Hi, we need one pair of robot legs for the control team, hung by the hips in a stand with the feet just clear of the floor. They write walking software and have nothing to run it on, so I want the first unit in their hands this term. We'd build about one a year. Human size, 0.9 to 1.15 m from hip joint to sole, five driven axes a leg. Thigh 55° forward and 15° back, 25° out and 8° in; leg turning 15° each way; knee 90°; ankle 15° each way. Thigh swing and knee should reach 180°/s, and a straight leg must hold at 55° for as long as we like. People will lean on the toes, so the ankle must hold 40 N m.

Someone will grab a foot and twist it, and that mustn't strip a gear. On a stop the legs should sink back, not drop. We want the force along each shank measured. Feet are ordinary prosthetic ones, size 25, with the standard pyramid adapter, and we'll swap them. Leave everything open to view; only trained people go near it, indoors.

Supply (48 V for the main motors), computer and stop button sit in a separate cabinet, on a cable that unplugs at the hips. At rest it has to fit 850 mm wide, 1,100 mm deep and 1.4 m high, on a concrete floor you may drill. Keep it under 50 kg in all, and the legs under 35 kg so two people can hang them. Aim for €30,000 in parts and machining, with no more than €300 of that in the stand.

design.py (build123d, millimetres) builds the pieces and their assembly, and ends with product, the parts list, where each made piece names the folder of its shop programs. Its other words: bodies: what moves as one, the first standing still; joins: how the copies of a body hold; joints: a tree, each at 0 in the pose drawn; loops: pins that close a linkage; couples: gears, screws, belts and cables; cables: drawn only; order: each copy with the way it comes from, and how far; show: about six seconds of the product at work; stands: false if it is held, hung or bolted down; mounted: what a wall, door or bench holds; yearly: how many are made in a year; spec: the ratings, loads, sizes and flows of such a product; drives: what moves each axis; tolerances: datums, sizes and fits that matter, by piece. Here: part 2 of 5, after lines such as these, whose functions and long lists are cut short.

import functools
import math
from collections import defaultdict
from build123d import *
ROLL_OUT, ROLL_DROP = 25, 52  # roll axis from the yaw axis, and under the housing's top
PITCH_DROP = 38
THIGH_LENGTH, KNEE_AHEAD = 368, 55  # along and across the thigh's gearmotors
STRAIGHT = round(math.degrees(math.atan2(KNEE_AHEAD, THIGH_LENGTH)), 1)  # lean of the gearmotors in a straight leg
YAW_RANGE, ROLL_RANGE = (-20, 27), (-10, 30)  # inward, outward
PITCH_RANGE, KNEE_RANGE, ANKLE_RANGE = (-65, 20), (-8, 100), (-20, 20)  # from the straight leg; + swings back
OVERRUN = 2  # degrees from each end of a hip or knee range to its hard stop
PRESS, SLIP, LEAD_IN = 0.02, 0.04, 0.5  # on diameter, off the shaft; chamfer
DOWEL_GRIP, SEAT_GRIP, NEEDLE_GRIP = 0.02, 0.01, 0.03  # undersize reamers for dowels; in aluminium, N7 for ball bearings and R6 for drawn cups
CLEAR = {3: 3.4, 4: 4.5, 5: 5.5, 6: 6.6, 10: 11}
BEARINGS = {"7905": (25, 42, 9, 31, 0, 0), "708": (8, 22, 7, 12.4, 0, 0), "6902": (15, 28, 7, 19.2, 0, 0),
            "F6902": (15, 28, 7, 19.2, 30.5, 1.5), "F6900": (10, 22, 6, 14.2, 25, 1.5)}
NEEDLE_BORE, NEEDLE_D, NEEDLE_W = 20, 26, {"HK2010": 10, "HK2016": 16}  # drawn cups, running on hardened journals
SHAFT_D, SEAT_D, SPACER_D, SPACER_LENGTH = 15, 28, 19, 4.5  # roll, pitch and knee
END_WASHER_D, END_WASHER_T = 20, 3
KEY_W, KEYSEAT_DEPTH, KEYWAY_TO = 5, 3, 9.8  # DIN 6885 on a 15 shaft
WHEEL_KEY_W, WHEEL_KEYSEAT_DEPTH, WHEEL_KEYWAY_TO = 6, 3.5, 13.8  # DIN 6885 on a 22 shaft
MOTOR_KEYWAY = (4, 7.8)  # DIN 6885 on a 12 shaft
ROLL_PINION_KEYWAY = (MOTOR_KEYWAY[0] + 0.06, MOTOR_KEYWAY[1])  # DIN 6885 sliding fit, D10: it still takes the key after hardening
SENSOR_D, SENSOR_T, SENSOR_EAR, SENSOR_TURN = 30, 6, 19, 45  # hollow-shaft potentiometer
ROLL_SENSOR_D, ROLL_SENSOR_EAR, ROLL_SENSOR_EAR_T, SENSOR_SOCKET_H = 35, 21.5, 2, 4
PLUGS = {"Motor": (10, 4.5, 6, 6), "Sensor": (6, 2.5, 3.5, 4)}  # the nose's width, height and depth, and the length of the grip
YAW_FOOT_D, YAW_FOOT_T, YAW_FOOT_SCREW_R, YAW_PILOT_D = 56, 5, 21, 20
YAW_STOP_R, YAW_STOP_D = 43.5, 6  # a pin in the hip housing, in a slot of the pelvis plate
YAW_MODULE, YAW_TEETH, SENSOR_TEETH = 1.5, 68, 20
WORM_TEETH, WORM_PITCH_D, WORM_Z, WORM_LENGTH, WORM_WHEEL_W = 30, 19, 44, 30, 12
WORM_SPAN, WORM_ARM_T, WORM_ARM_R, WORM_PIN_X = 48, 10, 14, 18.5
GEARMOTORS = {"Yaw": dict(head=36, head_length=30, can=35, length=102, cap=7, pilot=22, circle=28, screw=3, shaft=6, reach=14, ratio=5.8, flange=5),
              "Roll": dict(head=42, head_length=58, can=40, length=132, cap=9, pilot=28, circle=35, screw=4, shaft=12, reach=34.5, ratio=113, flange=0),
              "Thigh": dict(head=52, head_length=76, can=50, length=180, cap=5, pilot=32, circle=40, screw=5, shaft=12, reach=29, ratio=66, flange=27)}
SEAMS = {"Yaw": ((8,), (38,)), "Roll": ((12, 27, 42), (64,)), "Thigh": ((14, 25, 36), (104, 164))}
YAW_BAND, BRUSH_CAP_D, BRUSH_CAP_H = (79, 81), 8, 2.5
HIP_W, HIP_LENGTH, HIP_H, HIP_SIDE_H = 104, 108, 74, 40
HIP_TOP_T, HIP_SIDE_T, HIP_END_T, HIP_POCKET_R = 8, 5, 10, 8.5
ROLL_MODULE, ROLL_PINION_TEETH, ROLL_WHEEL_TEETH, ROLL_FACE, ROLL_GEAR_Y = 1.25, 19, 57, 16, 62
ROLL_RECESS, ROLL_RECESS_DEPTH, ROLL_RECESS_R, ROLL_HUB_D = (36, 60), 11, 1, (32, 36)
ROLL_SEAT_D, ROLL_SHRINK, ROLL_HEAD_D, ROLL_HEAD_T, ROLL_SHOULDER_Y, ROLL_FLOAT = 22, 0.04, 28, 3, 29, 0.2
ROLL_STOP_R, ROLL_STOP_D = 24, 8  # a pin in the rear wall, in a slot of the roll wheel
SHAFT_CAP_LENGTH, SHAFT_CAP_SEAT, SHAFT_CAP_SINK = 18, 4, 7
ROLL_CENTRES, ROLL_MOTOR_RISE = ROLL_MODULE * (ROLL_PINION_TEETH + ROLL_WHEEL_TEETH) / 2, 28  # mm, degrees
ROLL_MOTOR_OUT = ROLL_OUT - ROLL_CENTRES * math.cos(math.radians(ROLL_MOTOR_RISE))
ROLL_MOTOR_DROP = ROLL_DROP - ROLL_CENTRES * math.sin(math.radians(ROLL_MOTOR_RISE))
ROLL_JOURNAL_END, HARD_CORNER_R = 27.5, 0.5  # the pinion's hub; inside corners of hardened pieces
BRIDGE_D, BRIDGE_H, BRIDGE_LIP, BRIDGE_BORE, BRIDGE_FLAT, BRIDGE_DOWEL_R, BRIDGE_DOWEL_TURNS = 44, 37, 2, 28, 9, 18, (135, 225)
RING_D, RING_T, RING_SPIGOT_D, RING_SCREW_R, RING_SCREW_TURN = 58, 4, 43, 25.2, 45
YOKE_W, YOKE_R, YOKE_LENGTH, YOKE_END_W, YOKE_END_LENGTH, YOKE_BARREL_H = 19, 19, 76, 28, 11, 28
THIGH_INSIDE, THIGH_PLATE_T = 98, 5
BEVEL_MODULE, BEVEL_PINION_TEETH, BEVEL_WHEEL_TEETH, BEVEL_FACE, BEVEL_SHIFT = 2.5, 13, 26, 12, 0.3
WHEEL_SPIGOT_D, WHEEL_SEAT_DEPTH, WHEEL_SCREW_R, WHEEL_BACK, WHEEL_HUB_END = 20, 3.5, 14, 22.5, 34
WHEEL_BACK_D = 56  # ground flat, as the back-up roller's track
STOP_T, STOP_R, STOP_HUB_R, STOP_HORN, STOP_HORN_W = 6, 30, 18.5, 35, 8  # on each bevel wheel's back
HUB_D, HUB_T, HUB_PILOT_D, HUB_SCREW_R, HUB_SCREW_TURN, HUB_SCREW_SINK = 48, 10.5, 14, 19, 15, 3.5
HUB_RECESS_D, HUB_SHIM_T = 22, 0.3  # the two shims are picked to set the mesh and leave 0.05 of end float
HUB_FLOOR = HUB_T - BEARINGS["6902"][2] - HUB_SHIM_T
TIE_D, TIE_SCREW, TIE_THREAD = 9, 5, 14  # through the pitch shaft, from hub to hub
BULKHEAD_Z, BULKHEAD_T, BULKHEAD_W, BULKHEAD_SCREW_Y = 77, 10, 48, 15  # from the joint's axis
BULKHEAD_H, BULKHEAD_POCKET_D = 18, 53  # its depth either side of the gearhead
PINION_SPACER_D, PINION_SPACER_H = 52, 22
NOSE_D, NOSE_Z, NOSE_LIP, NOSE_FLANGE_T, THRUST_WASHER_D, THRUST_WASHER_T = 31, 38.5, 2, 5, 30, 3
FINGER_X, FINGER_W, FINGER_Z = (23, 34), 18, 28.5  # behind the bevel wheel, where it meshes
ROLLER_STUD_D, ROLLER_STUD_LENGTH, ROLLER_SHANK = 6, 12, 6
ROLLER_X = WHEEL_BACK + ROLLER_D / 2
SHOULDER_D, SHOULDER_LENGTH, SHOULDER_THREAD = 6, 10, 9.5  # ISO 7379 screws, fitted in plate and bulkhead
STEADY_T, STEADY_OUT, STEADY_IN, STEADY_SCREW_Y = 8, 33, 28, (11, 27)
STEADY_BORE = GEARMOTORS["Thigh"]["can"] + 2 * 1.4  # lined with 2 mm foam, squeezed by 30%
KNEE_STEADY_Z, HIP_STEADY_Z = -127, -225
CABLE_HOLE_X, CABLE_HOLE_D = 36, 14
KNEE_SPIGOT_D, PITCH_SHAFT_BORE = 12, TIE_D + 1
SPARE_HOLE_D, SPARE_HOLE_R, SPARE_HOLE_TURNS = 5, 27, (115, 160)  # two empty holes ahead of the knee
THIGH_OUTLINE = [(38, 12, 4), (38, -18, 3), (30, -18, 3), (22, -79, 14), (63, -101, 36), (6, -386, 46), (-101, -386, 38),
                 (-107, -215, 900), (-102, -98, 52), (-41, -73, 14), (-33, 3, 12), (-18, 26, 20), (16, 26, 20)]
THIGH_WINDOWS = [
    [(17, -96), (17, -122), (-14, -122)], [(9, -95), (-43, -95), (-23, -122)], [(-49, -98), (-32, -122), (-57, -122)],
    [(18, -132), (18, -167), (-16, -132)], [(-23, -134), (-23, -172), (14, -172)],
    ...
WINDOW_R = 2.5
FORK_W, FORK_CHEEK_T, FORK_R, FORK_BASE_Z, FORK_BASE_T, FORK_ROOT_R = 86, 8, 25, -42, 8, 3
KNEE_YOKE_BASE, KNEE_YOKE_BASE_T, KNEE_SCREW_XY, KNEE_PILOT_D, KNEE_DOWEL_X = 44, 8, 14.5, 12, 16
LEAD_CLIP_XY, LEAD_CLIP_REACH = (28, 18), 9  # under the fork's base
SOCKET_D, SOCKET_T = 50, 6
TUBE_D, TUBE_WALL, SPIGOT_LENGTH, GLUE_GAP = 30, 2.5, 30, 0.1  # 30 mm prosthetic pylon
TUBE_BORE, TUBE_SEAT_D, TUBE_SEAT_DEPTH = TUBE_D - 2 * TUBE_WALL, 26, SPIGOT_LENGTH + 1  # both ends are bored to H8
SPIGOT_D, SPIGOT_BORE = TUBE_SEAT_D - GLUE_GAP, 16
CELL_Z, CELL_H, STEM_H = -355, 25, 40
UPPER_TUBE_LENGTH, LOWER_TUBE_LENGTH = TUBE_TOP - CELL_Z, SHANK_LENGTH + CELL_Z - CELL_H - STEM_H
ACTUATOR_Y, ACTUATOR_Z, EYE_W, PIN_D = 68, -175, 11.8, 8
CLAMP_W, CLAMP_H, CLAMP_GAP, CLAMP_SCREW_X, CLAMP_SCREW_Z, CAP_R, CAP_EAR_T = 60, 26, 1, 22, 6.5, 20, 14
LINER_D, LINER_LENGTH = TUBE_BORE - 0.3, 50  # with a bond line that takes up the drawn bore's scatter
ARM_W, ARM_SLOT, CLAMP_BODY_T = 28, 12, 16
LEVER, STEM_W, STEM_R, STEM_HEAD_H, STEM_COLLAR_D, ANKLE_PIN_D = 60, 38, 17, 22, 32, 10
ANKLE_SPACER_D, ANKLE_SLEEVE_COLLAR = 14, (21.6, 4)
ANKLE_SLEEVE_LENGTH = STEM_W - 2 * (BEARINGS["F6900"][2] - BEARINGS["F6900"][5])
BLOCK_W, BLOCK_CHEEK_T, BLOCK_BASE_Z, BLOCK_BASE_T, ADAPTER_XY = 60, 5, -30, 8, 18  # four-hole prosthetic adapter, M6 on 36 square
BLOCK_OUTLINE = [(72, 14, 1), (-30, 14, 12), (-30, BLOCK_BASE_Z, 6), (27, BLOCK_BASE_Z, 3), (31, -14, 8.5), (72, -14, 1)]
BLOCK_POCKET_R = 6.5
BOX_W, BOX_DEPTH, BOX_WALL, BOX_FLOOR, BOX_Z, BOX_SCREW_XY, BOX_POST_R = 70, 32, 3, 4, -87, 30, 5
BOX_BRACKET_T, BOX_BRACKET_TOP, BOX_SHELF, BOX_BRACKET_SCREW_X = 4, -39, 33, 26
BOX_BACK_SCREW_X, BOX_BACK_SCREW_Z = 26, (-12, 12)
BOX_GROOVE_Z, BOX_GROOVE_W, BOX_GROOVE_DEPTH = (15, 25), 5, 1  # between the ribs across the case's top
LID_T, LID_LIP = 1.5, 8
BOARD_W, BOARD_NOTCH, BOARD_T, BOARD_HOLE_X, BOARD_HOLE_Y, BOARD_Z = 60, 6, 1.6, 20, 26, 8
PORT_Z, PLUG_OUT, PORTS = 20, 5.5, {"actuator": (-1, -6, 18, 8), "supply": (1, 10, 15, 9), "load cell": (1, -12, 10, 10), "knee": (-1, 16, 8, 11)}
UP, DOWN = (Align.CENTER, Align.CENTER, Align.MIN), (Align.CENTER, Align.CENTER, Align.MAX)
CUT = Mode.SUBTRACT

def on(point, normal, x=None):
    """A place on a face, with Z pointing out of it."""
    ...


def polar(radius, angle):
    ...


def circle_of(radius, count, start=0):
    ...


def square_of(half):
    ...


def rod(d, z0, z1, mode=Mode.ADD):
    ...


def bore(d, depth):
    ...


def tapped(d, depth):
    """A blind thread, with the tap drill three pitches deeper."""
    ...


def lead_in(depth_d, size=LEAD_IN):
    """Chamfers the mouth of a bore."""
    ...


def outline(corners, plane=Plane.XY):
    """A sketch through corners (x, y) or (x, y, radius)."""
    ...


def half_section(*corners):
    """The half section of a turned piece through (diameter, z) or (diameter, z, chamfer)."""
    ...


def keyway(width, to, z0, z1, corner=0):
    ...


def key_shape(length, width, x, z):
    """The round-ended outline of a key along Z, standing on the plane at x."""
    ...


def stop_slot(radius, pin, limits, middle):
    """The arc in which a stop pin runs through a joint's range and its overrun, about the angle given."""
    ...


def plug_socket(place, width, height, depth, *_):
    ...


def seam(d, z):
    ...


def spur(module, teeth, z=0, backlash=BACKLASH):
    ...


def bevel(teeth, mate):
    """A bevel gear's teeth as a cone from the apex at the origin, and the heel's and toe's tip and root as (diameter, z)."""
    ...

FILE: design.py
# ---------------------------------------------------------------- hip
def roll_drive_face(side):
    """On the hip housing's rear wall, at the roll gearmotor's axis, with X toward the roll shaft."""
    along, down = polar(1, ROLL_MOTOR_RISE)
    return on((side * ROLL_MOTOR_OUT, HIP_LENGTH / 2, -ROLL_MOTOR_DROP), (0, 1, 0), (side * along, 0, -down))


def roll_sensor_face(side):
    """On the hip housing's rear wall, at the roll axis; the sensor's socket, on +Y, points down and toward the beam."""
    return on((side * ROLL_OUT, HIP_LENGTH / 2, -ROLL_DROP), (0, 1, 0), (1, 0, 0)) * Rot(0, 0, side * SENSOR_TURN)


def stop_pins(side):
    """Where the yaw and the roll stop pin stand on the hip housing: each in the middle of its slot at the middle of the range."""
    (out, back), (up, inward) = polar(YAW_STOP_R, -sum(YAW_RANGE) / 2), polar(ROLL_STOP_R, sum(ROLL_RANGE) / 2)
    return Pos(side * out, back, 0), on((side * (ROLL_OUT - inward), HIP_LENGTH / 2, up - ROLL_DROP), (0, 1, 0))


def hip_housing(side):
    """Hangs under the yaw shaft, with its top at z = 0."""
    motor, half, end_y = GEARMOTORS["Roll"], HIP_W / 2, HIP_LENGTH / 2
    roll, drive = (side * ROLL_OUT, -ROLL_DROP), (side * ROLL_MOTOR_OUT, -ROLL_MOTOR_DROP)
    wall = [(half, 0, 2), (-half, 0, 2), (-half, -62, 20), (-8, -62, 11), (2, -HIP_H, 10), (half, -HIP_H, 10)]
    with BuildPart() as housing:
        extrude(outline([(side * x, z, r) for x, z, r in wall], Plane.XZ), end_y, both=True)
        with Locations((0, 0, -HIP_SIDE_H)):
            Box(HIP_W, HIP_LENGTH - 2 * HIP_END_T, HIP_H, align=DOWN, mode=CUT)
        with BuildSketch(Plane.XY.offset(-HIP_TOP_T)):
            RectangleRounded(HIP_W - 2 * HIP_SIDE_T, HIP_LENGTH - 2 * HIP_END_T, HIP_POCKET_R)
        extrude(amount=-HIP_H, mode=CUT)
        bore(YAW_PILOT_D, HIP_TOP_T)
        lead_in(YAW_PILOT_D)
        with Locations(*circle_of(YAW_FOOT_SCREW_R, 6, 30)):
            bore(5, HIP_TOP_T)
        with Locations(on((roll[0], -end_y, roll[1]), (0, -1, 0))):
            bore(SEAT_D - SEAT_GRIP, HIP_END_T)
        with Locations(on((drive[0], -end_y, drive[1]), (0, -1, 0), (1, 0, 0))):
            bore(RING_SPIGOT_D, HIP_END_T)
            lead_in(RING_SPIGOT_D)
            bore(motor["pilot"], HIP_LENGTH)
            with Locations(*circle_of(RING_SCREW_R, 2, 90 + side * RING_SCREW_TURN)):
                tapped(3, 6)
        with Locations(roll_drive_face(side)):
            with Locations(*circle_of(motor["circle"] / 2, 4)):
                bore(CLEAR[4], HIP_END_T)
            with Locations(*[polar(BRIDGE_DOWEL_R, turn) for turn in BRIDGE_DOWEL_TURNS]):
                bore(4 - DOWEL_GRIP, HIP_END_T)
        with Locations(roll_sensor_face(side)):
            bore(NEEDLE_D - NEEDLE_GRIP, HIP_END_T)
            lead_in(NEEDLE_D - NEEDLE_GRIP)
            with Locations(*circle_of(ROLL_SENSOR_EAR, 2)):
                tapped(3, 6)
        for place, d, wall_t in zip(stop_pins(side), (YAW_STOP_D, ROLL_STOP_D), (HIP_TOP_T, HIP_END_T)):
            with Locations(place):
                bore(d - DOWEL_GRIP, wall_t)
    return housing.part


def make_right_hip_housing():
    return hip_housing(-1)


def make_left_hip_housing():
    return hip_housing(1)


def make_motor_ring():
    """Steadies the roll motor in the housing's front wall."""
    inside, spigot = GEARMOTORS["Roll"]["can"] + 0.1, RING_SPIGOT_D - SLIP
    with BuildPart() as ring:
        revolve(half_section((inside, -6, LEAD_IN), (spigot, -6, LEAD_IN), (spigot, 0), (RING_D, 0), (RING_D, RING_T, LEAD_IN), (inside, RING_T)))
        with Locations(*[(x, 0, RING_T) for x in (-RING_SCREW_R, RING_SCREW_R)]):
            bore(CLEAR[3], RING_T)
    return ring.part


ROLL_BEARING_Y = YOKE_LENGTH / 2 + SPACER_LENGTH  # inner face of the front bearing, which locates the shaft
ROLL_CAP_Y = ROLL_BEARING_Y + BEARINGS["F6902"][2]
YOKE_REAR = HIP_LENGTH / 2 - HIP_END_T - THRUST_WASHER_T - ROLL_FLOAT
ROLL_KEY_Y, ROLL_KEY_LENGTH, WHEEL_KEY_Y, WHEEL_KEY_LENGTH = -7, 56, ROLL_GEAR_Y + 7, 14


def make_roll_shaft():
    """Z points to the rear; the hip's middle is at the origin. With its wheel shrunk on, it slides in from the rear:
    the hardened journal runs in a needle cup, the long key drives the yoke, and a screw in front draws it tight."""
    front, back, d, seat = 0.5 - ROLL_CAP_Y - SHAFT_CAP_SEAT, ROLL_GEAR_Y + ROLL_FACE, SHAFT_D - PRESS / 2, ROLL_SEAT_D + ROLL_SHRINK
    with BuildPart() as shaft:
        revolve(half_section((0, front), (d, front, LEAD_IN), (d, ROLL_SHOULDER_Y), (NEEDLE_BORE, ROLL_SHOULDER_Y, LEAD_IN), (NEEDLE_BORE, ROLL_GEAR_Y - 2),
                             (seat, ROLL_GEAR_Y - 2, LEAD_IN), (seat, back), (ROLL_HEAD_D, back), (ROLL_HEAD_D, back + ROLL_HEAD_T, LEAD_IN), (0, back + ROLL_HEAD_T)))
        with Locations(on((0, 0, front), (0, 0, -1))):
            tapped(6, 16)
        extrude(key_shape(ROLL_KEY_LENGTH + 0.1, KEY_W, SHAFT_D / 2 - KEYSEAT_DEPTH, ROLL_KEY_Y), KEY_W, mode=CUT)
        extrude(key_shape(WHEEL_KEY_LENGTH + 0.1, WHEEL_KEY_W, ROLL_SEAT_D / 2 - WHEEL_KEYSEAT_DEPTH, WHEEL_KEY_Y), WHEEL_KEY_W, mode=CUT)
    return shaft.part


def make_shaft_cap():
    """On the roll shaft's front end; its rim, at z = 0, bears on the inner ring."""
    inside, sink = SHAFT_D + 0.1, SHAFT_CAP_LENGTH - SHAFT_CAP_SINK
    with BuildPart() as cap:
        revolve(half_section((inside, 0, 0.3), (SPACER_D, 0), (SPACER_D, SHAFT_CAP_LENGTH, 1), (11, SHAFT_CAP_LENGTH), (11, sink), (CLEAR[6], sink),
                             (CLEAR[6], SHAFT_CAP_SEAT), (inside, SHAFT_CAP_SEAT)))
    return cap.part


def make_roll_wheel():
    """The shrink fit carries its torque; the key on +X clocks the stop slot."""
    with BuildPart() as wheel:
        extrude(spur(ROLL_MODULE, ROLL_WHEEL_TEETH), ROLL_FACE, dir=(0, 0, 1))
        (inner, outer), floor = (d / 2 for d in ROLL_RECESS), ROLL_FACE - ROLL_RECESS_DEPTH
        revolve(outline([(inner, ROLL_FACE), (inner, floor, ROLL_RECESS_R), (outer, floor, ROLL_RECESS_R), (outer, ROLL_FACE)], Plane.XZ), mode=CUT)
        revolve(half_section((0, -2), (ROLL_HUB_D[0], -2), (ROLL_HUB_D[1], 0), (0, 0)))
        rod(ROLL_SEAT_D, -2, ROLL_FACE, CUT)
        with Locations((0, 0, ROLL_FACE)):
            lead_in(ROLL_SEAT_D)
        keyway(WHEEL_KEY_W, WHEEL_KEYWAY_TO, -2, ROLL_FACE, HARD_CORNER_R)
        extrude(stop_slot(ROLL_STOP_R, ROLL_STOP_D, ROLL_RANGE, 0), floor, dir=(0, 0, 1), mode=CUT)
    return wheel.part


def make_roll_pinion():
    """On the gearhead's 12 mm shaft, DIN 6885 key 4 x 4; its hub runs in the bridge's needle bearing"""
    with BuildPart() as pinion:
        extrude(spur(ROLL_MODULE, ROLL_PINION_TEETH, -1), ROLL_FACE + 1, dir=(0, 0, 1))
        revolve(half_section((0, ROLL_FACE), (NEEDLE_BORE, ROLL_FACE), (NEEDLE_BORE, ROLL_JOURNAL_END, LEAD_IN), (0, ROLL_JOURNAL_END)))
        rod(12, -1, ROLL_JOURNAL_END, CUT)
        with Locations(on((0, 0, -1), (0, 0, -1))):
            lead_in(12)
        keyway(*ROLL_PINION_KEYWAY, -1, ROLL_JOURNAL_END, HARD_CORNER_R)
    return pinion.part


BRIDGE_SEAT_Z = BRIDGE_H - BRIDGE_LIP - NEEDLE_W["HK2010"]


def make_pinion_bridge():
    """Carries the roll pinion's outer end, which spares the gearhead's bearings; open on +X for the wheel"""
    seat, lip, lip_z = NEEDLE_D - NEEDLE_GRIP, NEEDLE_BORE + 1, BRIDGE_H - BRIDGE_LIP
    with BuildPart() as bridge:
        revolve(half_section((BRIDGE_BORE, 0), (BRIDGE_D, 0), (BRIDGE_D, BRIDGE_H, LEAD_IN), (lip, BRIDGE_H), (lip, lip_z), (seat, lip_z),
                             (seat, BRIDGE_SEAT_Z, LEAD_IN), (BRIDGE_BORE, BRIDGE_SEAT_Z)))
        with Locations((BRIDGE_FLAT, 0, 0)):
            Box(BRIDGE_D, BRIDGE_D, BRIDGE_SEAT_Z, align=(Align.MIN, Align.CENTER, Align.MIN), mode=CUT)
        with Locations(*[(x, y, BRIDGE_H) for x, y in circle_of(GEARMOTORS["Roll"]["circle"] / 2, 4)]):
            bore(CLEAR[4], BRIDGE_H)
        with Locations(*[(*polar(BRIDGE_DOWEL_R, turn), BRIDGE_H) for turn in BRIDGE_DOWEL_TURNS]):
            bore(4 + DOWEL_GRIP, BRIDGE_H)
    return bridge.part


def wheel_seat(x):
    """The pilot, the four threads and the two dowel holes that take a bevel wheel, on a yoke's face at x."""
    with Locations(on((x, 0, 0), (x, 0, 0), (0, 0, 1))):
        bore(WHEEL_SPIGOT_D, WHEEL_SEAT_DEPTH)
        lead_in(WHEEL_SPIGOT_D)
        with Locations(*circle_of(WHEEL_SCREW_R, 4, 45)):
            tapped(5, 13)
        with Locations(*circle_of(WHEEL_SCREW_R, 2)):
            bore(5 - DOWEL_GRIP, YOKE_W)


def make_hip_yoke():
    """The cross between the roll axis above and the pitch axis at the origin; the roll shaft's keyway lies on top of its bore."""
    y, top, under, socket = YOKE_LENGTH / 2, PITCH_DROP + YOKE_BARREL_H / 2, PITCH_DROP - YOKE_BARREL_H / 2, NEEDLE_BORE + PRESS
    with BuildPart() as yoke:
        half = [(YOKE_R, 0), (YOKE_R, under, 6.5), (y, under), (y, top)]
        extrude(outline(half + [(-c[0], *c[1:]) for c in half[::-1]], Plane.YZ), YOKE_W / 2, both=True)
        with Locations(on((0, 0, 0), (1, 0, 0))):
            Cylinder(YOKE_R, YOKE_W)
        for y0, y1 in ((-y, YOKE_END_LENGTH - y), (y - YOKE_END_LENGTH, YOKE_REAR)):
            with Locations((0, (y0 + y1) / 2, PITCH_DROP)):
                Box(YOKE_END_W, y1 - y0, YOKE_BARREL_H)
        with Locations(on((0, YOKE_REAR, PITCH_DROP), (0, 1, 0), (0, 0, 1))):
            bore(SHAFT_D, y + YOKE_REAR)
            bore(socket, YOKE_REAR - ROLL_SHOULDER_Y)
            lead_in(socket)
            Box(KEYWAY_TO, KEY_W, y + YOKE_REAR, align=(Align.MIN, Align.CENTER, Align.MAX), mode=CUT)
        with Locations(on((YOKE_W / 2, 0, 0), (1, 0, 0))):
            bore(SHAFT_D, YOKE_W)
            lead_in(SHAFT_D)
        wheel_seat(-YOKE_W / 2)
    return yoke.part


HUB_FACE = THIGH_INSIDE / 2 - HUB_T


def make_pitch_shaft():
    """Pressed through the hip yoke up to its collar; the tie rod passes clear through its bore."""
    journal, seat, end = SHAFT_D + PRESS / 2, SHAFT_D + 1.5 * PRESS, HUB_FACE + BEARINGS["6902"][2]
    with BuildPart() as shaft:
        revolve(half_section((PITCH_SHAFT_BORE, -end), (journal, -end, LEAD_IN), (journal, -YOKE_W / 2 - 1), (seat, -YOKE_W / 2), (seat, YOKE_W / 2), (SPACER_D, YOKE_W / 2),
                             (SPACER_D, HUB_FACE - SENSOR_T), (journal, HUB_FACE - SENSOR_T), (journal, end, LEAD_IN), (PITCH_SHAFT_BORE, end)))
    return shaft.part


def make_tie_rod():
    """Stands still inside the pitch shaft. Screwed to both bearing hubs, it keeps the thigh plates from spreading"""
    d, end = TIE_D - SLIP, THIGH_INSIDE / 2
    with BuildPart() as tie:
        revolve(half_section((0, -end), (d, -end, 0.3), (d, end, 0.3), (0, end)))
        with Locations(on((0, 0, end), (0, 0, 1)), on((0, 0, -end), (0, 0, -1))):
            tapped(TIE_SCREW, TIE_THREAD)
    return tie.part


def spacer(inside, outside, length):
    with BuildPart() as ring:
        revolve(half_section((inside, 0), (outside, 0, 0.3), (outside, length, 0.3), (inside, length)))
    return ring.part


def make_end_washer():
    """Draws a wheel or a plate onto the end of its shaft."""
    return spacer(CLEAR[6], END_WASHER_D, END_WASHER_T)


def make_shaft_spacer():
    """Bears on a bearing's inner ring only"""
    return spacer(SHAFT_D + 0.1, SPACER_D, SPACER_LENGTH)


# ---------------------------------------------------------------- thigh
FITTED_HOLE, SPACER_Z = SHOULDER_D + DOWEL_GRIP, BULKHEAD_Z - PINION_SPACER_H
THIGH_SCREWS = ([(x, y, CLEAR[4]) for x, y in circle_of(HUB_SCREW_R, 4, -HUB_SCREW_TURN)]
                + [(s * BULKHEAD_SCREW_Y, -BULKHEAD_Z - BULKHEAD_T / 2, FITTED_HOLE) for s in (-1, 1)]
                + [(s * BULKHEAD_SCREW_Y - KNEE_AHEAD, BULKHEAD_Z + BULKHEAD_T / 2 - THIGH_LENGTH, FITTED_HOLE) for s in (-1, 1)]
                + [(y, HIP_STEADY_Z, CLEAR[4]) for y in STEADY_SCREW_Y] + [(-KNEE_AHEAD - y, KNEE_STEADY_Z, CLEAR[4]) for y in STEADY_SCREW_Y])
THIGH_PILOTS = [(0, 0, HUB_PILOT_D), (-KNEE_AHEAD, -THIGH_LENGTH, KNEE_SPIGOT_D)]
SPARE_HOLES = [(x - KNEE_AHEAD, y - THIGH_LENGTH, SPARE_HOLE_D) for x, y in (polar(SPARE_HOLE_R, turn) for turn in SPARE_HOLE_TURNS)]


def make_thigh_plate():
    """X points to the rear and Y up from the hip axis."""
    with BuildPart() as plate:
        extrude(outline(THIGH_OUTLINE), THIGH_PLATE_T)
        for window in THIGH_WINDOWS:
            extrude(outline([(x, y, WINDOW_R) for x, y in window]), THIGH_PLATE_T, mode=CUT)
        for x, y, d in THIGH_SCREWS + THIGH_PILOTS + SPARE_HOLES:
            with Locations((x, y, THIGH_PLATE_T)):
                bore(d, THIGH_PLATE_T)
    return plate.part


def make_bearing_hub():
    """Its back, at z = 0, lies on the inside of a thigh plate. It slides on to its bearing, whose load stands still in the thigh, and seats on the tie rod's end."""
    hole, recess, pilot, seat = CLEAR[TIE_SCREW], HUB_FLOOR - 0.5, HUB_PILOT_D - SLIP, SEAT_D + SEAT_GRIP
    with BuildPart() as hub:
        revolve(half_section((hole, -THIGH_PLATE_T), (pilot, -THIGH_PLATE_T, LEAD_IN), (pilot, 0), (HUB_D, 0, LEAD_IN), (HUB_D, HUB_T, LEAD_IN), (seat, HUB_T, LEAD_IN),
                             (seat, HUB_FLOOR), (HUB_RECESS_D, HUB_FLOOR), (HUB_RECESS_D, recess), (TIE_D, recess, LEAD_IN), (TIE_D, 0), (hole, 0)))
        with Locations((0, 0, HUB_T)):
            with Locations(*circle_of(HUB_SCREW_R, 4)):
                bore(4, HUB_T)
        with Locations(*[on((x, y, 0), (0, 0, -1)) for x, y in circle_of(SENSOR_EAR, 2, -SENSOR_TURN)]):
            bore(CLEAR[3], HUB_T)
            bore(6, HUB_SCREW_SINK)
    return hub.part


def cable_holes(thickness):
    with Locations(*[(s * CABLE_HOLE_X, 0, thickness) for s in (-1, 1)]):
        bore(CABLE_HOLE_D, thickness)
        lead_in(CABLE_HOLE_D)


def make_bulkhead():
    """Spans the thigh, between a gearhead above and its pinion housing below. Its deep ends resist the twist of the tooth force,
    and fitted screws carry that into the plates."""
    motor = GEARMOTORS["Thigh"]
    with BuildPart() as bulkhead:
        Box(THIGH_INSIDE, BULKHEAD_W, BULKHEAD_T, align=UP)
        with BuildSketch(Plane.XY.offset(BULKHEAD_T)) as ends:
            Rectangle(THIGH_INSIDE, BULKHEAD_W)
            Circle(BULKHEAD_POCKET_D / 2, mode=CUT)
            fillet([v for v in ends.vertices() if abs(v.X) < BULKHEAD_POCKET_D / 2 and abs(v.Y) > 1], 2)
        extrude(amount=BULKHEAD_H - BULKHEAD_T)
        cable_holes(BULKHEAD_H)
        with Locations((0, 0, BULKHEAD_T)):
            bore(motor["pilot"], BULKHEAD_T)
            lead_in(motor["pilot"])
            with Locations(*circle_of(motor["circle"] / 2, 4, 45)):
                bore(CLEAR[5], BULKHEAD_T)
        with Locations(*[on((s * THIGH_INSIDE / 2, y, BULKHEAD_T / 2), (s, 0, 0)) for s in (-1, 1) for y in (-BULKHEAD_SCREW_Y, BULKHEAD_SCREW_Y)]):
            tapped(5, 16)
            bore(FITTED_HOLE, SHOULDER_LENGTH - THIGH_PLATE_T + 1)
    return bulkhead.part


def make_motor_steady():
    """Spans the thigh round a motor's rear end; +Y is the thigh's outer edge. Its soft lining damps the motor, and passes it none of the frame's load."""
    x = THIGH_INSIDE / 2
    with BuildPart() as steady:
        extrude(outline([(x, STEADY_OUT), (-x, STEADY_OUT), (-x, -12), (-20, -STEADY_IN, 20), (20, -STEADY_IN, 20), (x, -12)]), STEADY_T)
        cable_holes(STEADY_T)
        with Locations((0, 0, STEADY_T)):
            bore(STEADY_BORE, STEADY_T)
            lead_in(STEADY_BORE)
        with Locations(*[on((s * x, y, STEADY_T / 2), (s, 0, 0)) for s in (-1, 1) for y in STEADY_SCREW_Y]):
            tapped(4, 9)
    return steady.part


def make_pinion_spacer():
    """Between a bulkhead and its pinion housing."""
    motor = GEARMOTORS["Thigh"]
    with BuildPart() as ring:
        revolve(half_section((motor["pilot"] + 0.1, 0, LEAD_IN), (PINION_SPACER_D, 0, LEAD_IN), (PINION_SPACER_D, PINION_SPACER_H, LEAD_IN), (motor["pilot"] + 0.1, PINION_SPACER_H)))
        with Locations(*[(x, y, PINION_SPACER_H) for x, y in circle_of(motor["circle"] / 2, 4, 45)]):
            bore(CLEAR[5], PINION_SPACER_H)
    return ring.part


ROLLER_PLACE = on((ROLLER_X, 0, FINGER_Z), (0, 0, -1))


def make_pinion_housing():
    """From the joint's axis. Two needle bearings carry the pinion close behind its teeth.
    The roller on its finger backs the wheel, so the force that parts the teeth stays in this piece. The finger meets the stop plate at both ends of the joint's travel."""
    motor, (inner, outer), flange_z, top = GEARMOTORS["Thigh"], FINGER_X, SPACER_Z - NOSE_FLANGE_T, BULKHEAD_Z + 3
    pilot, seat, rib = motor["pilot"] - SLIP, NEEDLE_D - NEEDLE_GRIP, (Align.MIN, Align.CENTER)
    with BuildPart() as housing:
        for d, z0, z1 in ((NOSE_D, NOSE_Z, flange_z), (PINION_SPACER_D, flange_z, SPACER_Z)):
            with BuildSketch(Plane.XY.offset(z0)) as section:
                Circle(d / 2)
                Rectangle(outer, FINGER_W, align=rib)
                fillet([v for v in section.vertices() if 0 < v.X < outer - 1 and abs(v.Y) > 1], 4.2)
            extrude(amount=z1 - z0)
        with Locations((inner, 0, FINGER_Z)):
            Box(outer - inner, FINGER_W, NOSE_Z - FINGER_Z, align=(*rib, Align.MIN))
        revolve(half_section((0, SPACER_Z), (pilot, SPACER_Z), (pilot, top, LEAD_IN), (0, top)))
        with Locations((0, 0, top)):
            bore(seat, top - NOSE_Z - NOSE_LIP)
            bore(NEEDLE_BORE + 1, top - NOSE_Z)
            lead_in(seat)
        with Locations(*[(x, y, SPACER_Z) for x, y in circle_of(motor["circle"] / 2, 4, 45)]):
            bore(CLEAR[5], NOSE_FLANGE_T)
        with Locations(ROLLER_PLACE):
            tapped(ROLLER_STUD_D, ROLLER_STUD_LENGTH + 2)
            bore(ROLLER_STUD_D + DOWEL_GRIP, ROLLER_SHANK)
    return housing.part


def make_thrust_washer():
    """Takes the thrust of a bevel pinion or a hip yoke"""
    return spacer(NEEDLE_BORE + 0.2, THRUST_WASHER_D, THRUST_WASHER_T)


STOP_HOLES = [(x, y, CLEAR[5]) for x, y in circle_of(WHEEL_SCREW_R, 4, 45)] + [(x, y, 5 + DOWEL_GRIP) for x, y in circle_of(WHEEL_SCREW_R, 2)]

def stop_plate(first, second):
    """Lies under a bevel wheel's screws, on its dowels. The pinion housing's finger swings between these two angles, from one horn to the other"""
    first, second = first - OVERRUN, second + OVERRUN
    flank_at = lambda angle, way, r, behind=0: tuple((Rot(0, 0, angle) * Pos(r, way * (FINGER_W / 2 + behind))).position)[:2]
    gap = [flank_at(first, -1, 0), flank_at(first, -1, 2 * STOP_R), polar(3 * STOP_R, (first + second) / 2), flank_at(second, 1, 2 * STOP_R), flank_at(second, 1, 0)]
    with BuildPart() as plate:
        with BuildSketch() as section:
            Circle(STOP_R)
            for end in ((first, -1), (second, 1)):
                add(outline([flank_at(*end, 0, -1), flank_at(*end, STOP_HORN, -1), (*flank_at(*end, STOP_HORN, STOP_HORN_W), 6), flank_at(*end, 0, 2 * STOP_HORN_W)]))
            add(outline(gap), mode=CUT)
            Circle(STOP_HUB_R)
            fillet([v for v in section.vertices() if math.hypot(v.X, v.Y) < STOP_HUB_R + 1], 0.5)
            Circle(SPACER_D / 2 + 0.2, mode=CUT)
        extrude(amount=STOP_T)
        for x, y, d in STOP_HOLES:
            with Locations((x, y, STOP_T)):
                bore(d, STOP_T)
    return plate.part


def make_hip_stop():
    return stop_plate(*[-v - STRAIGHT for v in PITCH_RANGE[::-1]])


def make_knee_stop():
    return stop_plate(*[STRAIGHT - v for v in KNEE_RANGE[::-1]])


def make_knee_shaft():
    """Slides through the fork's bearings, whose load stands still on it, and is bolted between the thigh plates."""
    d, shoulder, spigot = SHAFT_D - PRESS / 2, THIGH_INSIDE / 2, KNEE_SPIGOT_D - SLIP
    end = shoulder + THIGH_PLATE_T - 0.5
    with BuildPart() as shaft:
        revolve(half_section((0, -end), (spigot, -end, LEAD_IN), (spigot, -shoulder), (d, -shoulder, 0.3), (d, shoulder, 0.3), (spigot, shoulder), (spigot, end, LEAD_IN), (0, end)))
        with Locations(on((0, 0, end), (0, 0, 1)), on((0, 0, -end), (0, 0, -1))):
            tapped(6, 16)
    return shaft.part


# ---------------------------------------------------------------- knee and shank
KNEE_SENSOR_PLACE = on((FORK_CHEEK_T - FORK_W / 2, 0, 0), (1, 0, 0), (0, *polar(1, 180 - SENSOR_TURN)))
LEAD_CLIP_PLACE = on((*LEAD_CLIP_XY, FORK_BASE_Z - FORK_BASE_T), (0, 0, -1), (1, 0, 0))


def make_knee_fork():
    """The shank's top, with the knee axis along X."""
    bottom, half = FORK_BASE_Z - FORK_BASE_T, FORK_W / 2
    with BuildPart() as fork:
        Box(FORK_W, 2 * FORK_R, -bottom, align=DOWN)
        with Locations(on((0, 0, 0), (1, 0, 0))):
            Cylinder(FORK_R, FORK_W)
        gap = half - FORK_CHEEK_T
        extrude(outline([(gap, FORK_R), (-gap, FORK_R), (-gap, FORK_BASE_Z, FORK_ROOT_R), (gap, FORK_BASE_Z, FORK_ROOT_R)], Plane.XZ), FORK_R, both=True, mode=CUT)
        with Locations((0, 0, FORK_BASE_Z)):
            bore(KNEE_PILOT_D, FORK_BASE_T)
            with Locations(*square_of(KNEE_SCREW_XY)):
                bore(CLEAR[5], FORK_BASE_T)
            with Locations(*circle_of(KNEE_DOWEL_X, 2)):
                bore(5 - DOWEL_GRIP, FORK_BASE_T)
        with Locations(*[on((s * half, 0, 0), (s, 0, 0)) for s in (-1, 1)]):
            bore(SEAT_D - SEAT_GRIP, FORK_CHEEK_T)
            lead_in(SEAT_D - SEAT_GRIP, 0.3)
        with Locations(*[KNEE_SENSOR_PLACE * Pos(s * SENSOR_EAR, 0, 0) for s in (-1, 1)]):
            bore(CLEAR[3], FORK_CHEEK_T)
        with Locations(LEAD_CLIP_PLACE):
            bore(4, FORK_BASE_T)
        with Locations(*[on((s * BOX_BRACKET_SCREW_X, -FORK_R, bottom + FORK_BASE_T / 2), (0, -1, 0)) for s in (-1, 1)]):
            tapped(4, 9)
    return fork.part


def make_knee_yoke():
    """Stands on the fork's base, where a pilot and two dowels hold its bevel wheel true to the knee axis; the shaft passes through it."""
    base_top = FORK_BASE_Z + KNEE_YOKE_BASE_T
    with BuildPart() as yoke:
        with BuildSketch(Plane.XY.offset(FORK_BASE_Z)):
            RectangleRounded(KNEE_YOKE_BASE, KNEE_YOKE_BASE, 4)
        extrude(amount=KNEE_YOKE_BASE_T)
        half = [(YOKE_R, 0), (YOKE_R, base_top + 10, 10), (KNEE_YOKE_BASE / 2, base_top)]
        extrude(outline(half + [(-c[0], *c[1:]) for c in half[::-1]], Plane.YZ), YOKE_W / 2, both=True)
        with Locations(on((0, 0, 0), (1, 0, 0))):
            Cylinder(YOKE_R, YOKE_W)
            Cylinder((SHAFT_D + 1) / 2, YOKE_W, mode=CUT)
        wheel_seat(YOKE_W / 2)
        with Locations(on((0, 0, FORK_BASE_Z), (0, 0, -1))):
            bore(KNEE_PILOT_D, 4)
            lead_in(KNEE_PILOT_D)
            with Locations(*square_of(KNEE_SCREW_XY)):
                bore(5, KNEE_YOKE_BASE_T)
        with Locations(*[(x, y, base_top) for x, y in circle_of(KNEE_DOWEL_X, 2)]):
            bore(5 + DOWEL_GRIP, KNEE_YOKE_BASE_T)
    return yoke.part


def make_tube_socket():
    """Its flange, at z = 0, lies under the knee fork; its spigot is bonded and pinned in the shank tube."""
    pilot, top, end = KNEE_PILOT_D - SLIP, FORK_BASE_T + 3, -SOCKET_T - SPIGOT_LENGTH
    with BuildPart() as socket:
        revolve(half_section((0, end), (SPIGOT_D, end, 1), (SPIGOT_D, -SOCKET_T), (SOCKET_D, -SOCKET_T, LEAD_IN), (SOCKET_D, 0, LEAD_IN), (pilot, 0), (pilot, top, LEAD_IN), (0, top)))
        rod(SPIGOT_BORE, end, -SOCKET_T, CUT)
        with Locations(*square_of(KNEE_SCREW_XY)):
            bore(CLEAR[5], SOCKET_T)
        with Locations(on((TUBE_D / 2, 0, end + SPIGOT_LENGTH / 2), (1, 0, 0))):
            bore(5 - DOWEL_GRIP, TUBE_D)
    return socket.part


def tube(length):
    """Faced and bored at both ends for its spigots. The pin holes are drilled and reamed through tube and spigot together, after bonding."""
    with BuildPart() as pylon:
        rod(TUBE_D, -length, 0)
        rod(TUBE_BORE, -length, 0, CUT)
        with Locations(Pos(), on((0, 0, -length), (0, 0, -1))):
            bore(TUBE_SEAT_D, TUBE_SEAT_DEPTH)
            lead_in(TUBE_SEAT_D, 0.3)
        with Locations(*[on((TUBE_D / 2, 0, z), (1, 0, 0)) for z in (-SPIGOT_LENGTH / 2, SPIGOT_LENGTH / 2 - length)]):
            bore(5 - DOWEL_GRIP, TUBE_D)
    return pylon.part


def make_upper_tube():
    return tube(UPPER_TUBE_LENGTH)


def make_tube_liner():
    """Bonded in the upper tube, whose wall the actuator's clamp would crush"""
    return spacer(SPIGOT_BORE, LINER_D, LINER_LENGTH)


def make_lower_tube():
    return tube(LOWER_TUBE_LENGTH)


CLAMP_SCREWS = [(x * CLAMP_SCREW_X, z * CLAMP_SCREW_Z) for x, z in square_of(1)]


def make_actuator_bracket():
    """The rear half of the clamp on the shank tube, with the fork for the actuator's upper eye."""
    end, slot_y = ACTUATOR_Y + 12, ACTUATOR_Y - 20
    half = [(CLAMP_W / 2, CLAMP_GAP / 2), (CLAMP_W / 2, CLAMP_BODY_T, 3), (ARM_W / 2, CLAMP_BODY_T + 10, 10), (ARM_W / 2, end, 2), (ARM_SLOT / 2, end), (ARM_SLOT / 2, slot_y, 4.5)]
    with BuildPart() as bracket:
        extrude(outline(half + [(-c[0], *c[1:]) for c in half[::-1]]), CLAMP_H / 2, both=True)
        Cylinder(TUBE_D / 2, CLAMP_H, mode=CUT)
        with Locations(*[on((x, CLAMP_GAP / 2, z), (0, -1, 0)) for x, z in CLAMP_SCREWS]):
            tapped(5, 12)
        with Locations(on((ARM_W / 2, ACTUATOR_Y, 0), (1, 0, 0))):
            bore(PIN_D - DOWEL_GRIP, ARM_W)
            lead_in(PIN_D - DOWEL_GRIP)
    return bracket.part


def make_clamp_cap():
    with BuildPart() as cap:
        with BuildSketch() as section:
            Circle(CAP_R)
            RectangleRounded(CLAMP_W, 2 * CAP_EAR_T, 2)
            fillet([v for v in section.vertices() if abs(v.X) < CAP_R and abs(v.Y) > 1], 4.5)
            Circle(TUBE_D / 2, mode=CUT)
            split(bisect_by=Plane.XZ.offset(CLAMP_GAP / 2))
        extrude(amount=CLAMP_H / 2, both=True)
        with Locations(*[on((x, -CAP_EAR_T, z), (0, -1, 0)) for x, z in CLAMP_SCREWS]):
            bore(CLEAR[5], CAP_EAR_T)
    return cap.part


def make_ankle_stem():
    """The shank's lower end, with the ankle axis along X."""
    seat = BEARINGS["F6900"][1] - SEAT_GRIP
    with BuildPart() as stem:
        Box(STEM_W, 2 * STEM_R, STEM_HEAD_H, align=UP)
        with Locations(on((0, 0, 0), (1, 0, 0))):
            Cylinder(STEM_R, STEM_W)
        revolve(half_section((0, STEM_HEAD_H), (STEM_COLLAR_D, STEM_HEAD_H), (STEM_COLLAR_D, STEM_H), (SPIGOT_D, STEM_H),
                             (SPIGOT_D, STEM_H + SPIGOT_LENGTH, LEAD_IN), (0, STEM_H + SPIGOT_LENGTH)))
        rod(SPIGOT_BORE, STEM_HEAD_H, STEM_H + SPIGOT_LENGTH, CUT)
        with Locations(*[on((s * STEM_W / 2, 0, 0), (s, 0, 0)) for s in (-1, 1)]):
            bore(seat, STEM_W / 2)
            lead_in(seat, 0.3)
        with Locations(on((TUBE_D / 2, 0, STEM_H + SPIGOT_LENGTH / 2), (1, 0, 0))):
            bore(5 - DOWEL_GRIP, TUBE_D)
    return stem.part


BLOCK_INSIDE = BLOCK_W / 2 - BLOCK_CHEEK_T


def make_ankle_block():
    """Carries the foot; its cheeks run back as the actuator's lever."""
    floor = BLOCK_BASE_Z + BLOCK_BASE_T
    rounded = lambda half, r, z: outline([(half, 80), (-half, 80), (-half, -half, r), (half, -half, r)], Plane.XY.offset(z))
    with BuildPart() as block:
        extrude(outline(BLOCK_OUTLINE, Plane.YZ), BLOCK_W / 2, both=True)
        extrude(rounded(BLOCK_W / 2, BLOCK_POCKET_R + BLOCK_CHEEK_T, BLOCK_BASE_Z), 50, mode=Mode.INTERSECT)
        extrude(rounded(BLOCK_INSIDE, BLOCK_POCKET_R, floor), 40, mode=CUT)
        with Locations(*[(x, y, floor) for x, y in square_of(ADAPTER_XY)]):
            bore(CLEAR[6], BLOCK_BASE_T)
        for y, d in ((0, ANKLE_PIN_D), (LEVER, PIN_D)):
            with Locations(on((BLOCK_W / 2, y, 0), (1, 0, 0))):
                bore(d - DOWEL_GRIP, BLOCK_W)
                lead_in(d - DOWEL_GRIP)
    return block.part


def make_ankle_spacer():
    """Between an ankle bearing's inner ring and the block's cheek"""
    return spacer(ANKLE_PIN_D + 0.1, ANKLE_SPACER_D, BLOCK_INSIDE - STEM_W / 2 - BEARINGS["F6900"][5])


def make_ankle_sleeve():
    """Faced to the gap between the ankle bearings' inner rings, so the force that presses the pin in passes by the balls to the block's far cheek.
    Its collar keeps it in line in the stem until the pin comes"""
    inside, end, (collar, width) = ANKLE_PIN_D + 0.2, ANKLE_SLEEVE_LENGTH / 2, ANKLE_SLEEVE_COLLAR
    half = [(inside, end), (ANKLE_SPACER_D, end, 0.3), (ANKLE_SPACER_D, width / 2), (collar, width / 2, 0.3)]
    with BuildPart() as sleeve:
        revolve(half_section(*half, *[(c[0], -c[1], *c[2:]) for c in half[::-1]]))
    return sleeve.part


def make_eye_spacer():
    return spacer(PIN_D + 0.1, 12, BLOCK_INSIDE - ARM_SLOT / 2)


# ---------------------------------------------------------------- ankle drive box
BOX_SHELF_Z = BOX_Z - BOX_W / 2 - BOX_BRACKET_T
BOARD_HOLES = [(x * BOARD_HOLE_X, y * BOARD_HOLE_Y) for x, y in square_of(1)]


def box_bracket_holes():
    """(x, z, diameter), with z from the knee axis."""
    return ([(s * BOX_BRACKET_SCREW_X, FORK_BASE_Z - FORK_BASE_T / 2, CLEAR[4]) for s in (-1, 1)]
            + [(s * BOX_BACK_SCREW_X, BOX_Z + z, CLEAR[3]) for s in (-1, 1) for z in BOX_BACK_SCREW_Z])


def make_box_bracket():
    """Hangs from the fork's front face, y = 0, and turns forward under the box."""
    t = BOX_BRACKET_T
    with BuildPart() as bracket:
        extrude(outline([(0, BOX_BRACKET_TOP), (-t, BOX_BRACKET_TOP), (-t, BOX_SHELF_Z, t), (-BOX_SHELF, BOX_SHELF_Z), (-BOX_SHELF, BOX_SHELF_Z - t),
                         (0, BOX_SHELF_Z - t, 2 * t)], Plane.YZ), BOX_W / 2, both=True)
        for x, z, d in box_bracket_holes():
            with Locations(on((x, 0, z), (0, 1, 0))):
                bore(d, t)
    return bracket.part


def make_box_case():
    """Its back is at z = 0, and Y is up on the robot."""
    inside, post = BOX_W / 2 - BOX_WALL, BOX_SCREW_XY - BOX_POST_R
    corner = [(inside, post, 4.5), (post, post, 2), (post, inside, 4.5)]
    room = [(x * c[0], y * c[1], c[2]) for x, y in square_of(1) for c in corner[::x * y]]
    with BuildPart() as case:
        with BuildSketch():
            RectangleRounded(BOX_W, BOX_W, 3)
        extrude(amount=BOX_DEPTH)
        extrude(outline(room, Plane.XY.offset(BOX_FLOOR)), BOX_DEPTH, mode=CUT)
        with Locations(*[(0, BOX_W / 2, z) for z in BOX_GROOVE_Z]):
            Box(BOX_W, 2 * BOX_GROOVE_DEPTH, BOX_GROOVE_W, mode=CUT)
        with Locations(*[(x, y, BOX_DEPTH) for x, y in square_of(BOX_SCREW_XY)]):
            tapped(3, 8)
        with Locations(*[(x, y, BOX_FLOOR) for x, y in BOARD_HOLES]):
            bore(4.2, BOX_FLOOR)
        with Locations(*[(s * BOX_BACK_SCREW_X, y, BOX_FLOOR) for s in (-1, 1) for y in BOX_BACK_SCREW_Z]):
            bore(3, BOX_FLOOR)
        for side, y, width, height in PORTS.values():
            with BuildSketch(Plane((side * BOX_W / 2, y, PORT_Z), x_dir=(0, 1, 0), z_dir=(side, 0, 0))):
                RectangleRounded(width, height, 2.5)
            extrude(amount=-BOX_WALL - 1, mode=CUT)
    return case.part


LID_BOTTOM = -BOX_W / 2 - 6


def make_box_lid():
    """Its lower edge is turned out as a lip."""
    with BuildPart() as lid:
        extrude(outline([(BOX_W / 2, 0), (BOX_W / 2, LID_T), (LID_BOTTOM + LID_T, LID_T, LID_T), (LID_BOTTOM + LID_T, LID_LIP), (LID_BOTTOM, LID_LIP),
                         (LID_BOTTOM, 0, 2 * LID_T)], Plane.YZ), BOX_W / 2, both=True)
        with Locations(*[(x, y, LID_T) for x, y in square_of(BOX_SCREW_XY)]):
            bore(CLEAR[3], LID_T)
    return lid.part


def make_drive_board():
    """Microcontroller, CAN transceiver and the three half bridges of the ankle's brushless motor, each with its capacitor"""
    edge, notch = BOARD_W / 2, BOARD_W / 2 - BOARD_NOTCH
    corner = [(edge, notch, 0), (notch, notch, 1), (notch, edge, 0)]
    with BuildPart() as board:
        extrude(outline([(x * u, y * v, r) for x, y in square_of(1) for u, v, r in corner[::x * y]]), BOARD_T)
        with Locations(*[(x, y, BOARD_T) for x, y in BOARD_HOLES]):
            bore(3.2, BOARD_T)
    return board.part


# ---------------------------------------------------------------- bought units
def make_gearhead(size):
    """Ring gear and output flange. Its face is at z = 0, the shaft points to -Z."""
    m = GEARMOTORS[size]
    top = m["head_length"] - m["flange"]
    room_z = 2.4 * m["screw"] + 1
    with BuildPart() as head:
        revolve(half_section((m["shaft"] + 3.1, -3), (m["pilot"] - SLIP, -3, LEAD_IN), (m["pilot"] - SLIP, 0), (m["head"], 0, LEAD_IN), (m["head"], top, LEAD_IN),
                             (m["head"] - 7, top), (m["head"] - 7, room_z), (m["shaft"] + 3.1, room_z)))
        with Locations(*circle_of(m["circle"] / 2, 4, 45)):
            Cylinder(m["screw"] / 2, 2.4 * m["screw"], align=UP, mode=CUT)
        for z in SEAMS[size][0]:
            seam(m["head"], z)
    return head.part


def make_motor_flange(size):
    m = GEARMOTORS[size]
    z0, z1 = m["head_length"] - m["flange"], m["head_length"]
    with BuildPart() as flange:
        revolve(half_section((m["head"] - 7, z0), (m["head"] + 1, z0, LEAD_IN), (m["head"] + 1, z1, 1), (m["head"] - 7, z1)))
    return flange.part


def motor_socket(size):
    """Sunk in the rear end shield, in line with a mounting screw, so that the motor passes through its ring or steady"""
    m = GEARMOTORS[size]
    return Rot(0, 0, 45) * on((m["can"] / 2, 0, m["length"] - m["cap"] - 4), (1, 0, 0), (0, 1, 0))


def make_stator(size):
    """The motor's can with its magnets and end shields."""
    m = GEARMOTORS[size]
    z0, z1, room = m["head_length"], m["length"] - m["cap"], 0.64 * m["can"] + 1
    with BuildPart() as stator:
        revolve(half_section((5.1, z0), (m["can"], z0), (m["can"], z1, LEAD_IN), (5.1, z1), (5.1, z1 - 8), (room, z1 - 8), (room, z0 + 6), (5.1, z0 + 6)))
        plug_socket(motor_socket(size), *PLUGS["Motor"])
        for z in SEAMS[size][1]:
            seam(m["can"], z)
        if size == "Yaw":  # a band, and the two brush caps
            revolve(half_section((m["can"], YAW_BAND[0]), (m["can"] + 1, YAW_BAND[0]), (m["can"] + 1, YAW_BAND[1]), (m["can"], YAW_BAND[1])))
            with Locations(*[on((0, s * m["can"] / 2, YAW_BAND[0] - BRUSH_CAP_D / 2 - 1), (0, s, 0)) for s in (-1, 1)]):
                Cylinder(BRUSH_CAP_D / 2, 2 * BRUSH_CAP_H)
    return stator.part


def make_encoder_cap(size):
    m = GEARMOTORS[size]
    z0, z1 = m["length"] - m["cap"], m["length"]
    with BuildPart() as cap:
        revolve(half_section((m["can"] - 5, z0), (m["can"] - 1, z0), (m["can"] - 1, z1, 1), (16, z1), (14, z1 + 1.5), (5.1, z1 + 1.5), (5.1, z1 - 2), (m["can"] - 5, z1 - 2)))
        with Locations(*[(x, y, z1) for x, y in circle_of(m["can"] / 2 - 6, 4, 45)]):
            Cylinder(2.2, 1.2, align=UP)
    return cap.part


def make_rotor(size):
    """Armature, sun pinion, encoder disc and the shaft's free end."""
    m = GEARMOTORS[size]
    z0, z1 = m["head_length"], m["length"] - m["cap"]
    with BuildPart() as rotor:
        rod(5, z0 - 9, m["length"] + (12 if size == "Thigh" else 5))
        rod(9, z0 - 9, z0 - 1)
        rod(0.64 * m["can"], z0 + 6.1, z1 - 8.1)
        rod(m["can"] - 10, z1 + 1, z1 + 2)
    return rotor.part


def make_gearhead_output(size):
    """Planet carriers and output shaft, with its key or flat on +X."""
    m = GEARMOTORS[size]
    room_z, top, d = 2.4 * m["screw"] + 1.1, m["head_length"] - 1, m["shaft"] - SLIP / 2
    shoulder = {"Yaw": -3.1, "Roll": HIP_LENGTH / 2 - HIP_END_T - ROLL_GEAR_Y + 1, "Thigh": -10}[size]
    with BuildPart() as output:
        rod(d, -m["reach"], shoulder)
        rod(m["shaft"] + 3, shoulder, room_z)
        rod(m["head"] - 14, room_z, top)
        stages = 1 if size == "Yaw" else 3
        for k in range(stages):
            with Locations(*[(x, y, room_z + (k + 0.55) * (top - room_z) / stages) for x, y in circle_of((m["head"] + 1.5) / 4, 3, 60 * k)]):
                Cylinder((m["head"] - 16.5) / 4, 0.6 * (top - room_z) / stages)
        rod(9.4, top - 8.2, top, CUT)
        if size == "Yaw":
            with Locations((d / 2, 0, -m["reach"])):
                Box(1, d, 9, align=UP, mode=CUT)
        else:
            extrude(key_shape(14, 4 - SLIP, 3.5, 8.5 - m["reach"]), 4)
        if size == "Roll":
            rod(5, -m["reach"], 12 - m["reach"], CUT)
    return output.part


def make_bevel_pinion():
    """Its cone's apex is at the origin; the journal runs in the pinion housing. An M6 screw in its toe jacks it off the gearhead's shaft."""
    teeth, (heel_tip, heel_root), (toe_tip, toe_root) = bevel(BEVEL_PINION_TEETH, BEVEL_WHEEL_TEETH)
    shoulder, end = NOSE_Z - THRUST_WASHER_T - 0.05, BULKHEAD_Z - 1
    with BuildPart() as pinion:
        add(teeth)
        revolve(half_section((0, toe_root[1]), toe_root, toe_tip, heel_tip, heel_root, (0, heel_root[1])), mode=Mode.INTERSECT)
        revolve(half_section((0, heel_root[1]), (26, heel_root[1]), (26, shoulder), (NEEDLE_BORE, shoulder), (NEEDLE_BORE, end, 1), (12, end, LEAD_IN), (12, SPACER_Z), (0, SPACER_Z)))
        keyway(*MOTOR_KEYWAY, SPACER_Z + 3, end)
        rod(6, 0, SPACER_Z, CUT)
    return pinion.part


def make_bevel_wheel():
    """Its cone's apex is at the origin."""
    teeth, (heel_tip, heel_root), (toe_tip, toe_root) = bevel(BEVEL_WHEEL_TEETH, BEVEL_PINION_TEETH)
    face, inside = YOKE_W / 2, SHAFT_D + 1
    with BuildPart() as wheel:
        add(teeth)
        revolve(half_section((0, toe_root[1]), toe_root, toe_tip, heel_tip, heel_root, (0, heel_root[1])), mode=Mode.INTERSECT)
        revolve(half_section((0, face - 3), (WHEEL_SPIGOT_D - SLIP, face - 3, LEAD_IN), (WHEEL_SPIGOT_D - SLIP, face), (2 * YOKE_R, face), (2 * YOKE_R, heel_root[1]),
                             (WHEEL_BACK_D, heel_root[1]), (WHEEL_BACK_D, WHEEL_BACK, LEAD_IN), (SPACER_D, WHEEL_BACK), (SPACER_D, WHEEL_HUB_END), (0, WHEEL_HUB_END)))
        rod(inside, 0, WHEEL_HUB_END, CUT)
        with Locations(*[(x, y, WHEEL_BACK) for x, y in circle_of(WHEEL_SCREW_R, 4, 45)]):
            bore(CLEAR[5], WHEEL_BACK)
        with Locations(*[(x, y, WHEEL_BACK) for x, y in circle_of(WHEEL_SCREW_R, 2)]):
            bore(5 + DOWEL_GRIP, WHEEL_BACK)
    return wheel.part


def make_worm():
    """Single start, right hand, with a gap on +X at its middle."""
    lead, tip, root = math.pi * YAW_MODULE, WORM_PITCH_D / 2 + YAW_MODULE, WORM_PITCH_D / 2 - 1.25 * YAW_MODULE
    half = lambda r: lead / 4 + 0.05 + (r - WORM_PITCH_D / 2) * math.tan(math.radians(20))
    gap = outline([(root, -half(root)), (tip + 0.3, -half(tip + 0.3)), (tip + 0.3, half(tip + 0.3)), (root, half(root))], Plane.XZ)
    groove = sweep(gap, Helix(lead, lead, root), is_frenet=True)
    end = WORM_SPAN / 2 - 1
    with BuildPart() as worm:
        rod(2 * tip, -WORM_LENGTH / 2, WORM_LENGTH / 2)
        for k in range(-4, 4):
            add(Pos(0, 0, k * lead) * groove, mode=CUT)
        rod(15, -end, end)
        rod(8, -end, end, CUT)
        with Locations(on((8, 0, WORM_PIN_X), (1, 0, 0))):
            bore(3, 16)
    return worm.part
